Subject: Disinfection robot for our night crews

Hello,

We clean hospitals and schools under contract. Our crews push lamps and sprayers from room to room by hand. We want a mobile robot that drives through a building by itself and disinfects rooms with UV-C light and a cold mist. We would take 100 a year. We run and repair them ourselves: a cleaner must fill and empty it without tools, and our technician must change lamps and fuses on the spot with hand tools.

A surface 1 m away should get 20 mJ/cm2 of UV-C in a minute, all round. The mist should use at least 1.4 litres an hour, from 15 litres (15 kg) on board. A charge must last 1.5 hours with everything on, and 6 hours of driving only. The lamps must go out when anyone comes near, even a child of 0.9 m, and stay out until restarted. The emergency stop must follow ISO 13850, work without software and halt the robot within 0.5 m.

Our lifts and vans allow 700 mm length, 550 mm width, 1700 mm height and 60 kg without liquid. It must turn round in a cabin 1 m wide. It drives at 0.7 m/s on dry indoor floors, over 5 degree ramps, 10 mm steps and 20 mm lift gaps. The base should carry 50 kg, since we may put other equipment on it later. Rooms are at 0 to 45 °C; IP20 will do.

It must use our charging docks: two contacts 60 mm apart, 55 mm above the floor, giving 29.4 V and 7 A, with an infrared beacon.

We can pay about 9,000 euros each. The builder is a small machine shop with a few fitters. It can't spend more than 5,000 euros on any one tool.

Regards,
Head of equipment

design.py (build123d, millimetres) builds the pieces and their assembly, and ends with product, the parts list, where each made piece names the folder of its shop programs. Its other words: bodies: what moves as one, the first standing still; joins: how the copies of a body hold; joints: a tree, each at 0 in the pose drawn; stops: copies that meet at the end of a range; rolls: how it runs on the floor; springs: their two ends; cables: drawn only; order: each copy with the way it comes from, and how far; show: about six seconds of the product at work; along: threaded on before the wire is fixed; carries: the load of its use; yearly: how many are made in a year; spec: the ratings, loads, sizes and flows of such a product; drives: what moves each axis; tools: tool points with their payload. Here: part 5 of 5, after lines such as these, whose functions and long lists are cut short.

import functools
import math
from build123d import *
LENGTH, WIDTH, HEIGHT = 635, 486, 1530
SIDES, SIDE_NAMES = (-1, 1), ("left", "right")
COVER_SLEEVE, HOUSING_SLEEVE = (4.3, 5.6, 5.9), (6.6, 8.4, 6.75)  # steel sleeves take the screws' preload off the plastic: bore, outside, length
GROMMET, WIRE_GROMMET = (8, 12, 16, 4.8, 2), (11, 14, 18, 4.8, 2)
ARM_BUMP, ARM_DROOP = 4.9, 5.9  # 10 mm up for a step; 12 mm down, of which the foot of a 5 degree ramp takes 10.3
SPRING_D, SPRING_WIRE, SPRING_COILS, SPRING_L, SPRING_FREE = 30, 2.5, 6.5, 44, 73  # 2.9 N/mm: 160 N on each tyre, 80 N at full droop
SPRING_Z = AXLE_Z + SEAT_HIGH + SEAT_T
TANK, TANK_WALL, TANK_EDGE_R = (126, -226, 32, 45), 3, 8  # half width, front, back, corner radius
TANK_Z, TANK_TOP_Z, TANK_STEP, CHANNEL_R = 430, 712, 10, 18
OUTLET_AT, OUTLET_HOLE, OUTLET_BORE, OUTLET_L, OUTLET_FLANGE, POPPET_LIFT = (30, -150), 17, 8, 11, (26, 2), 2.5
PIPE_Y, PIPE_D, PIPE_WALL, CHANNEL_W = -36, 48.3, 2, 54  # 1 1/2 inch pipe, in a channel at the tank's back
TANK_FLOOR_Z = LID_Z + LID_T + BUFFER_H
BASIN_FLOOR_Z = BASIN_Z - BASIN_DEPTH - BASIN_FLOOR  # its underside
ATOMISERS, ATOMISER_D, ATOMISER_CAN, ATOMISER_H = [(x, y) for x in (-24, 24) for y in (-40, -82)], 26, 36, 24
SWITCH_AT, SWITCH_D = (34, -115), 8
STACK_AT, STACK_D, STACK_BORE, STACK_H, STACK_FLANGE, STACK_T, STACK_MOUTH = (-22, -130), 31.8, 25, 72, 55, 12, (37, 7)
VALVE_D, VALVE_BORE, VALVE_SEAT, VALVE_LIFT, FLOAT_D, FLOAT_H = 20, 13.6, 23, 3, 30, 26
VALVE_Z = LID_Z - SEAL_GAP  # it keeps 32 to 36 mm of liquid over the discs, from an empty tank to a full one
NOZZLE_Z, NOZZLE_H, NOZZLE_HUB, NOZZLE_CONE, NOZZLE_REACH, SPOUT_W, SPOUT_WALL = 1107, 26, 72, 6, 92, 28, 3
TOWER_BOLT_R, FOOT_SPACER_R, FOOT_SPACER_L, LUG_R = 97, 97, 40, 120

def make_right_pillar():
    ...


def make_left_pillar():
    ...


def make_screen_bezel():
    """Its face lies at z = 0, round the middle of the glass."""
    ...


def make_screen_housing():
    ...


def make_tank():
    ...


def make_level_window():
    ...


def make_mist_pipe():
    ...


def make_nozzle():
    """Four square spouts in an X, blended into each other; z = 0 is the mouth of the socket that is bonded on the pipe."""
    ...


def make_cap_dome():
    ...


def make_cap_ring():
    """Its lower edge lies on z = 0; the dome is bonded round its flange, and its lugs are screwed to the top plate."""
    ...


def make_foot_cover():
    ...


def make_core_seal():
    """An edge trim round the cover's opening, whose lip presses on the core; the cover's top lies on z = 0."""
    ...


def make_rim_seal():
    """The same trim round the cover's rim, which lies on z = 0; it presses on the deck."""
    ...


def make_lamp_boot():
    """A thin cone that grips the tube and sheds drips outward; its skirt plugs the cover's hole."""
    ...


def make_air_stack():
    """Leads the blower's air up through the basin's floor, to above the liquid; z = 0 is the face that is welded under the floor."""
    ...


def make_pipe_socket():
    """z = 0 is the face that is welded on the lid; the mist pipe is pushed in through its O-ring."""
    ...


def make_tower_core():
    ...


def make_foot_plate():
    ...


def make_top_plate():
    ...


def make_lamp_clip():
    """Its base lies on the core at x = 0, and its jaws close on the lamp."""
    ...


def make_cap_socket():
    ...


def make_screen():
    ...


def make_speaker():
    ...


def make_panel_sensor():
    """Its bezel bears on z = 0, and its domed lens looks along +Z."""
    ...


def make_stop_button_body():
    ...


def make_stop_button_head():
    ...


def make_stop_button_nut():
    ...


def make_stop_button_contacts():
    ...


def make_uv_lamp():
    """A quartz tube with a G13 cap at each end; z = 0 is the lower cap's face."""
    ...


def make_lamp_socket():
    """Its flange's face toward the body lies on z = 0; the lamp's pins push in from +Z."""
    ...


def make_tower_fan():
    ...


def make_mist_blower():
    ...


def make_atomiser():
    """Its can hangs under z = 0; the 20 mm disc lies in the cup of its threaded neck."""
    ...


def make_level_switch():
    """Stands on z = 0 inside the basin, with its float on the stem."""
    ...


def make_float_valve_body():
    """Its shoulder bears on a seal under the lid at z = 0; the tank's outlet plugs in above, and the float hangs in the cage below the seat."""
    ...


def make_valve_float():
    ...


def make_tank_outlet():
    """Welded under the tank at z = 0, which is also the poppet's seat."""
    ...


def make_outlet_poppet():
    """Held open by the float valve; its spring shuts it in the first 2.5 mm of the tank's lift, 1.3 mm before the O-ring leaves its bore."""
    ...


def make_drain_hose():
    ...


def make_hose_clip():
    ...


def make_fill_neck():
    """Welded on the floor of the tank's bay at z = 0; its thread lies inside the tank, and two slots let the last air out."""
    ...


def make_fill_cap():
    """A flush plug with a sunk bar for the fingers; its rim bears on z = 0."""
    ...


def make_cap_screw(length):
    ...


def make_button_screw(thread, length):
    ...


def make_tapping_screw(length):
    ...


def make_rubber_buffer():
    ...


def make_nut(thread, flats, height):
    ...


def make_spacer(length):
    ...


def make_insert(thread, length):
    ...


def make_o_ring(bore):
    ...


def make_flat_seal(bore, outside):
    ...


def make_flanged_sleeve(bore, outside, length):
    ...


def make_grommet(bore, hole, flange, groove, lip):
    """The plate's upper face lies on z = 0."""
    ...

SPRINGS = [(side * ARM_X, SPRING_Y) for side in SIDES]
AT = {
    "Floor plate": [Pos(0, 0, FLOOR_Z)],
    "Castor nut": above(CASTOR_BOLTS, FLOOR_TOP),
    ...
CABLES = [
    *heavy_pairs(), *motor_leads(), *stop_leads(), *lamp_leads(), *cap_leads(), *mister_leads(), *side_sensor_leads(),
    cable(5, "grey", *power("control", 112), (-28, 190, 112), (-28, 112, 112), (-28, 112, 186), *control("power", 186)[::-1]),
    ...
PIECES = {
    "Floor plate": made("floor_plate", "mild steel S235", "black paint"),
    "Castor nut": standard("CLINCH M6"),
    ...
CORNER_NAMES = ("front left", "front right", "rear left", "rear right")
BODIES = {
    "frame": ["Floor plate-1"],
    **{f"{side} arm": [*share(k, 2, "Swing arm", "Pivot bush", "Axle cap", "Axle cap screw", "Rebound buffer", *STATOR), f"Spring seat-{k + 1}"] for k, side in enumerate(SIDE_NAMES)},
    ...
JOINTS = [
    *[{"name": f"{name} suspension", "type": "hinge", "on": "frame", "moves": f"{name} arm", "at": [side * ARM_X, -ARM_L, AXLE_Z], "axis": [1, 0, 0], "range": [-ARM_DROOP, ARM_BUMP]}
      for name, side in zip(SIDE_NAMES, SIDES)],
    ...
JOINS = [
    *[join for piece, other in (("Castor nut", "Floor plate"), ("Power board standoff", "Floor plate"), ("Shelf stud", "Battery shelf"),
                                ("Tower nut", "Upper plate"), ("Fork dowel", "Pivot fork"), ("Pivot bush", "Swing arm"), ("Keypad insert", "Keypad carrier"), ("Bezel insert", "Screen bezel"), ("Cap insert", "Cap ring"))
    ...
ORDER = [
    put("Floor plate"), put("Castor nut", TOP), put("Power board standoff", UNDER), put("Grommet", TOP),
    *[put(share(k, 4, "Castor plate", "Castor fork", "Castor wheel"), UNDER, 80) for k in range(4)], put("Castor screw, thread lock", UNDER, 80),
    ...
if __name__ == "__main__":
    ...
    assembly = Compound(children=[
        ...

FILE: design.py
        *[at * piece for piece in [make_drain_hose()] for at in AT["Drain hose"]],  # Drain hose
        *[at * piece for piece in [make_hose_clip()] for at in AT["Hose clip"]],  # Hose clip
        *[at * piece for piece in [make_air_stack()] for at in AT["Air stack"]],  # Air stack
        *[at * piece for piece in [make_mist_blower()] for at in AT["Mist blower"]],  # Mist blower
        *[at * piece for piece in [make_tapping_screw(25)] for at in AT["Blower screw"]],  # Blower screw
        *[at * piece for piece in [make_atomiser()] for at in AT["Atomiser"]],  # Atomiser
        *[at * piece for piece in [make_flat_seal(ATOMISER_D, ATOMISER_CAN - 1)] for at in AT["Atomiser seal"]],  # Atomiser seal
        *[at * piece for piece in [make_nut(26, 30, 5)] for at in AT["Atomiser nut"]],  # Atomiser nut
        *[at * piece for piece in [make_level_switch()] for at in AT["Level switch"]],  # Level switch
        *[at * piece for piece in [make_flat_seal(SWITCH_D, 15)] for at in AT["Level switch seal"]],  # Level switch seal
        *[at * piece for piece in [make_nut(8, 12, 4)] for at in AT["Level switch nut"]],  # Level switch nut
        *[at * piece for piece in [make_float_valve_body()] for at in AT["Float valve body"]],  # Float valve body
        *[at * piece for piece in [make_valve_float()] for at in AT["Valve float"]],  # Valve float
        *[at * piece for piece in [make_flat_seal(VALVE_D, 32)] for at in AT["Valve seal"]],  # Valve seal
        *[at * piece for piece in [make_nut(20, 26, 5)] for at in AT["Valve nut"]],  # Valve nut
        *[at * piece for piece in [make_pipe_socket()] for at in AT["Pipe socket"]],  # Pipe socket
        *[at * piece for piece in [make_o_ring(48)] for at in AT["Pipe O-ring"]],  # Pipe O-ring
        *[at * piece for piece in [make_rubber_buffer()] for at in AT["Tank buffer"]],  # Tank buffer
        *[at * piece for piece in [make_tank()] for at in AT["Tank"]],  # Tank
        *[at * piece for piece in [make_level_window()] for at in AT["Level window"]],  # Level window
        *[at * piece for piece in [make_tank_outlet()] for at in AT["Tank outlet"]],  # Tank outlet
        *[at * piece for piece in [make_outlet_poppet()] for at in AT["Outlet poppet"]],  # Outlet poppet
        *[at * piece for piece in [make_o_ring(10)] for at in AT["Outlet O-ring"]],  # Outlet O-ring
        *[at * piece for piece in [make_fill_neck()] for at in AT["Fill neck"]],  # Fill neck
        *[at * piece for piece in [make_fill_cap()] for at in AT["Fill cap"]],  # Fill cap
        *[at * piece for piece in [make_mist_pipe()] for at in AT["Mist pipe"]],  # Mist pipe
        *[at * piece for piece in [make_nozzle()] for at in AT["Nozzle"]],  # Nozzle
        *[at * piece for piece in [make_left_pillar()] for at in AT["Left pillar"]],  # Left pillar
        *[at * piece for piece in [make_right_pillar()] for at in AT["Right pillar"]],  # Right pillar
        *[at * piece for piece in [make_screen_housing()] for at in AT["Screen housing"]],  # Screen housing
        *[at * piece for piece in [make_flanged_sleeve(*HOUSING_SLEEVE)] for at in AT["Housing sleeve"]],  # Housing sleeve
        *[at * piece for piece in [make_button_screw(6, 20)] for at in AT["Housing screw"]],  # Housing screw
        *[at * piece for piece in [make_speaker()] for at in AT["Speaker"]],  # Speaker
        *[at * piece for piece in [make_stop_button_body()] for at in AT["Emergency stop body"]],  # Emergency stop body
        *[at * piece for piece in [make_stop_button_head()] for at in AT["Emergency stop head"]],  # Emergency stop head
        *[at * piece for piece in [make_stop_button_contacts()] for at in AT["Emergency stop contacts"]],  # Emergency stop contacts
        *[at * piece for piece in [make_stop_button_nut()] for at in AT["Emergency stop nut"]],  # Emergency stop nut
        *[at * piece for piece in [make_screen_bezel()] for at in AT["Screen bezel"]],  # Screen bezel
        *[at * piece for piece in [make_insert(4, 6)] for at in AT["Bezel insert"]],  # Bezel insert
        *[at * piece for piece in [make_button_screw(4, 40)] for at in AT["Bezel screw"]],  # Bezel screw
        *[at * piece for piece in [make_screen()] for at in AT["Touch screen"]],  # Touch screen
        *[at * piece for piece in [make_button_screw(4, 8)] for at in AT["Screen screw"]],  # Screen screw
        *[at * piece for piece in [make_tower_core()] for at in AT["Tower core"]],  # Tower core
        *[at * piece for piece in [make_foot_plate()] for at in AT["Foot plate"]],  # Foot plate
        *[at * piece for piece in [make_cap_screw(16)] for at in AT["Core foot screw, thread lock"]],  # Core foot screw, thread lock
        *[at * piece for piece in [make_cap_screw(16)] for at in AT["Tower screw, thread lock"]],  # Tower screw, thread lock
        *[at * piece for piece in [make_lamp_socket()] for at in AT["Lower lamp socket"]],  # Lower lamp socket
        *[at * piece for piece in [make_button_screw(3, 8)] for at in AT["Lower socket screw"]],  # Lower socket screw
        *[at * piece for piece in [make_spacer(FOOT_SPACER_L)] for at in AT["Foot spacer"]],  # Foot spacer
        *[at * piece for piece in [make_foot_cover()] for at in AT["Foot cover"]],  # Foot cover
        *[at * piece for piece in [make_rim_seal()] for at in AT["Rim seal"]],  # Rim seal
        *[at * piece for piece in [make_core_seal()] for at in AT["Core seal"]],  # Core seal
        *[at * piece for piece in [make_lamp_boot()] for at in AT["Lamp boot"]],  # Lamp boot
        *[at * piece for piece in [make_button_screw(3, 8)] for at in AT["Foot cover screw"]],  # Foot cover screw
        *[at * piece for piece in [make_lamp_clip()] for at in AT["Lamp clip"]],  # Lamp clip
        *[at * piece for piece in [make_button_screw(3, 6)] for at in AT["Clip screw"]],  # Clip screw
        *[at * piece for piece in [make_top_plate()] for at in AT["Top plate"]],  # Top plate
        *[at * piece for piece in [make_cap_screw(16)] for at in AT["Core head screw, thread lock"]],  # Core head screw, thread lock
        *[at * piece for piece in [make_grommet(*WIRE_GROMMET)] for at in AT["Wire grommet"]],  # Wire grommet
        *[at * piece for piece in [make_tower_fan()] for at in AT["Tower fan"]],  # Tower fan
        *[at * piece for piece in [make_button_screw(3, 30)] for at in AT["Fan screw"]],  # Fan screw
        *[at * piece for piece in [make_cap_socket()] for at in AT["Cap socket"]],  # Cap socket
        *[at * piece for piece in [make_button_screw(4, 8)] for at in AT["Cap socket screw"]],  # Cap socket screw
        *[at * piece for piece in [make_panel_sensor()] for at in AT["Person sensor"]],  # Person sensor
        *[at * piece for piece in [make_nut(12, 14, 2.5)] for at in AT["Sensor nut"]],  # Sensor nut
        *[at * piece for piece in [make_uv_lamp()] for at in AT["UV lamp"]],  # UV lamp

        *[at * piece for piece in [make_lamp_socket()] for at in AT["Upper lamp socket"]],  # Upper lamp socket
        *[at * piece for piece in [make_button_screw(3, 8)] for at in AT["Upper socket screw"]],  # Upper socket screw
        *[at * piece for piece in [make_cap_ring()] for at in AT["Cap ring"]],  # Cap ring
        *[at * piece for piece in [make_insert(4, 6)] for at in AT["Cap insert"]],  # Cap insert
        *[at * piece for piece in [make_cap_dome()] for at in AT["Cap dome"]],  # Cap dome
        *[at * piece for piece in [make_button_screw(4, 12)] for at in AT["Cap screw"]],  # Cap screw
    ])

product = {
    "name": "UV-C and mist disinfection mobile robot",
    "yearly": 100,
    "pieces": PIECES,
    "bodies": BODIES,
    "joins": JOINS,
    "joints": JOINTS,
    "stops": [
        *[{"joint": f"{name} suspension", "at": ARM_BUMP, "between": [f"Spring seat-{k + 1}", f"Bump buffer-{k + 1}"]} for k, name in enumerate(SIDE_NAMES)],
        *[{"joint": f"{name} suspension", "at": -ARM_DROOP, "between": [f"Rebound buffer-{k + 1}", "Floor plate-1"]} for k, name in enumerate(SIDE_NAMES)],
        *[{"joint": "float valve", "at": end, "between": ["Valve float-1", "Float valve body-1"]} for end in (0, VALVE_LIFT)],
    ],
    "springs": [{"copy": f"Suspension spring-{k + 1}", "from": ["frame", [*at, SPRING_Z + SPRING_L]], "to": [f"{name} arm", [*at, SPRING_Z]]} for k, (name, at) in enumerate(zip(SIDE_NAMES, SPRINGS))],
    "rolls": {"along": [0, -1, 0], "wheels": [*[[f"{name} wheel", f"Tyre-{k + 1}"] for k, name in enumerate(SIDE_NAMES)], *[[f"{name} castor", f"Castor wheel-{k + 1}"] for k, name in enumerate(CORNER_NAMES)]]},
    # The driver limits acceleration to 0.4 m/s2: the trailing arms then leave the front castors loaded, also up a 5 degree ramp with an empty tank.
    # On the dry floor that it is made for (friction 0.5) the tyres brake with 113 N; the ramp asks 86 N at the chassis' rated load.
    "drives": [
        *[{"joint": f"{name} wheel", "by": [f"Motor stator-{k + 1}", f"Motor rotor magnets-{k + 1}"], "rated": 5.7, "peak": 30, "speed": 401, "brake": False} for k, name in enumerate(SIDE_NAMES)],  # 0.7 m/s
        {"joint": "lidar", "by": ["Lidar base-1", "Lidar head-1"], "rated": 0.01, "peak": 0.02, "speed": 3600, "brake": False},
    ],
    "tools": [{"on": "Tank-1", "at": [0, (TANK[1] + TANK[2]) / 2, (TANK_Z + TANK_TOP_Z) / 2], "payload_kg": 15}],  # a full tank
    "carries": [{"on": ["Upper plate-1"], "newtons": 490}],  # the chassis' rated load
    "cables": CABLES,
    "order": ORDER,
    "show": [
        {"move": {"roll": 500, "lidar": 720}, "seconds": 1.6},
        {"light": True, "move": {"lidar": 1080, "float valve": VALVE_LIFT}, "seconds": 0.8},
        {"move": {"roll": 1100, "lidar": 1800, "left suspension": 3, "right suspension": 3}, "seconds": 1.8},
        {"move": {"roll": 1100, "lidar": 2160, "left suspension": 0, "right suspension": 0, "float valve": 0, **{f"{name} swivel": 180 for name in CORNER_NAMES}}, "seconds": 0.8},
        {"move": {"roll": 0, "lidar": 2880}, "seconds": 2},
    ],
    "spec": {
        "size": [WIDTH, LENGTH, HEIGHT], "grams": 50000, "volts": 24, "ip": 20, "celsius": [0, 45],
        "watts": 530, "run_hours": 1.5,  # at work: lamps 355 W, mister 100 W, drives and electronics 75 W; with lamps and mister off a charge lasts 6 hours or more
        "flows": [
            {"of": "water", "bar": 0.03, "in": [OUTLET_AT[0] + 2.5, OUTLET_AT[1], TANK_FLOOR_Z - 1], "out": [OUTLET_AT[0] + 7.5, OUTLET_AT[1], VALVE_Z - VALVE_SEAT + 3], "open": {"float valve": 0}, "shut": {"float valve": VALVE_LIFT}, "bore": 2.5},
            {"of": "air", "bar": 0.001, "in": [*STACK_AT, BASIN_FLOOR_Z - STACK_T + 3], "out": [0, PIPE_Y, NOZZLE_Z + NOZZLE_H / 2], "bore": 12},
        ],
    },
}
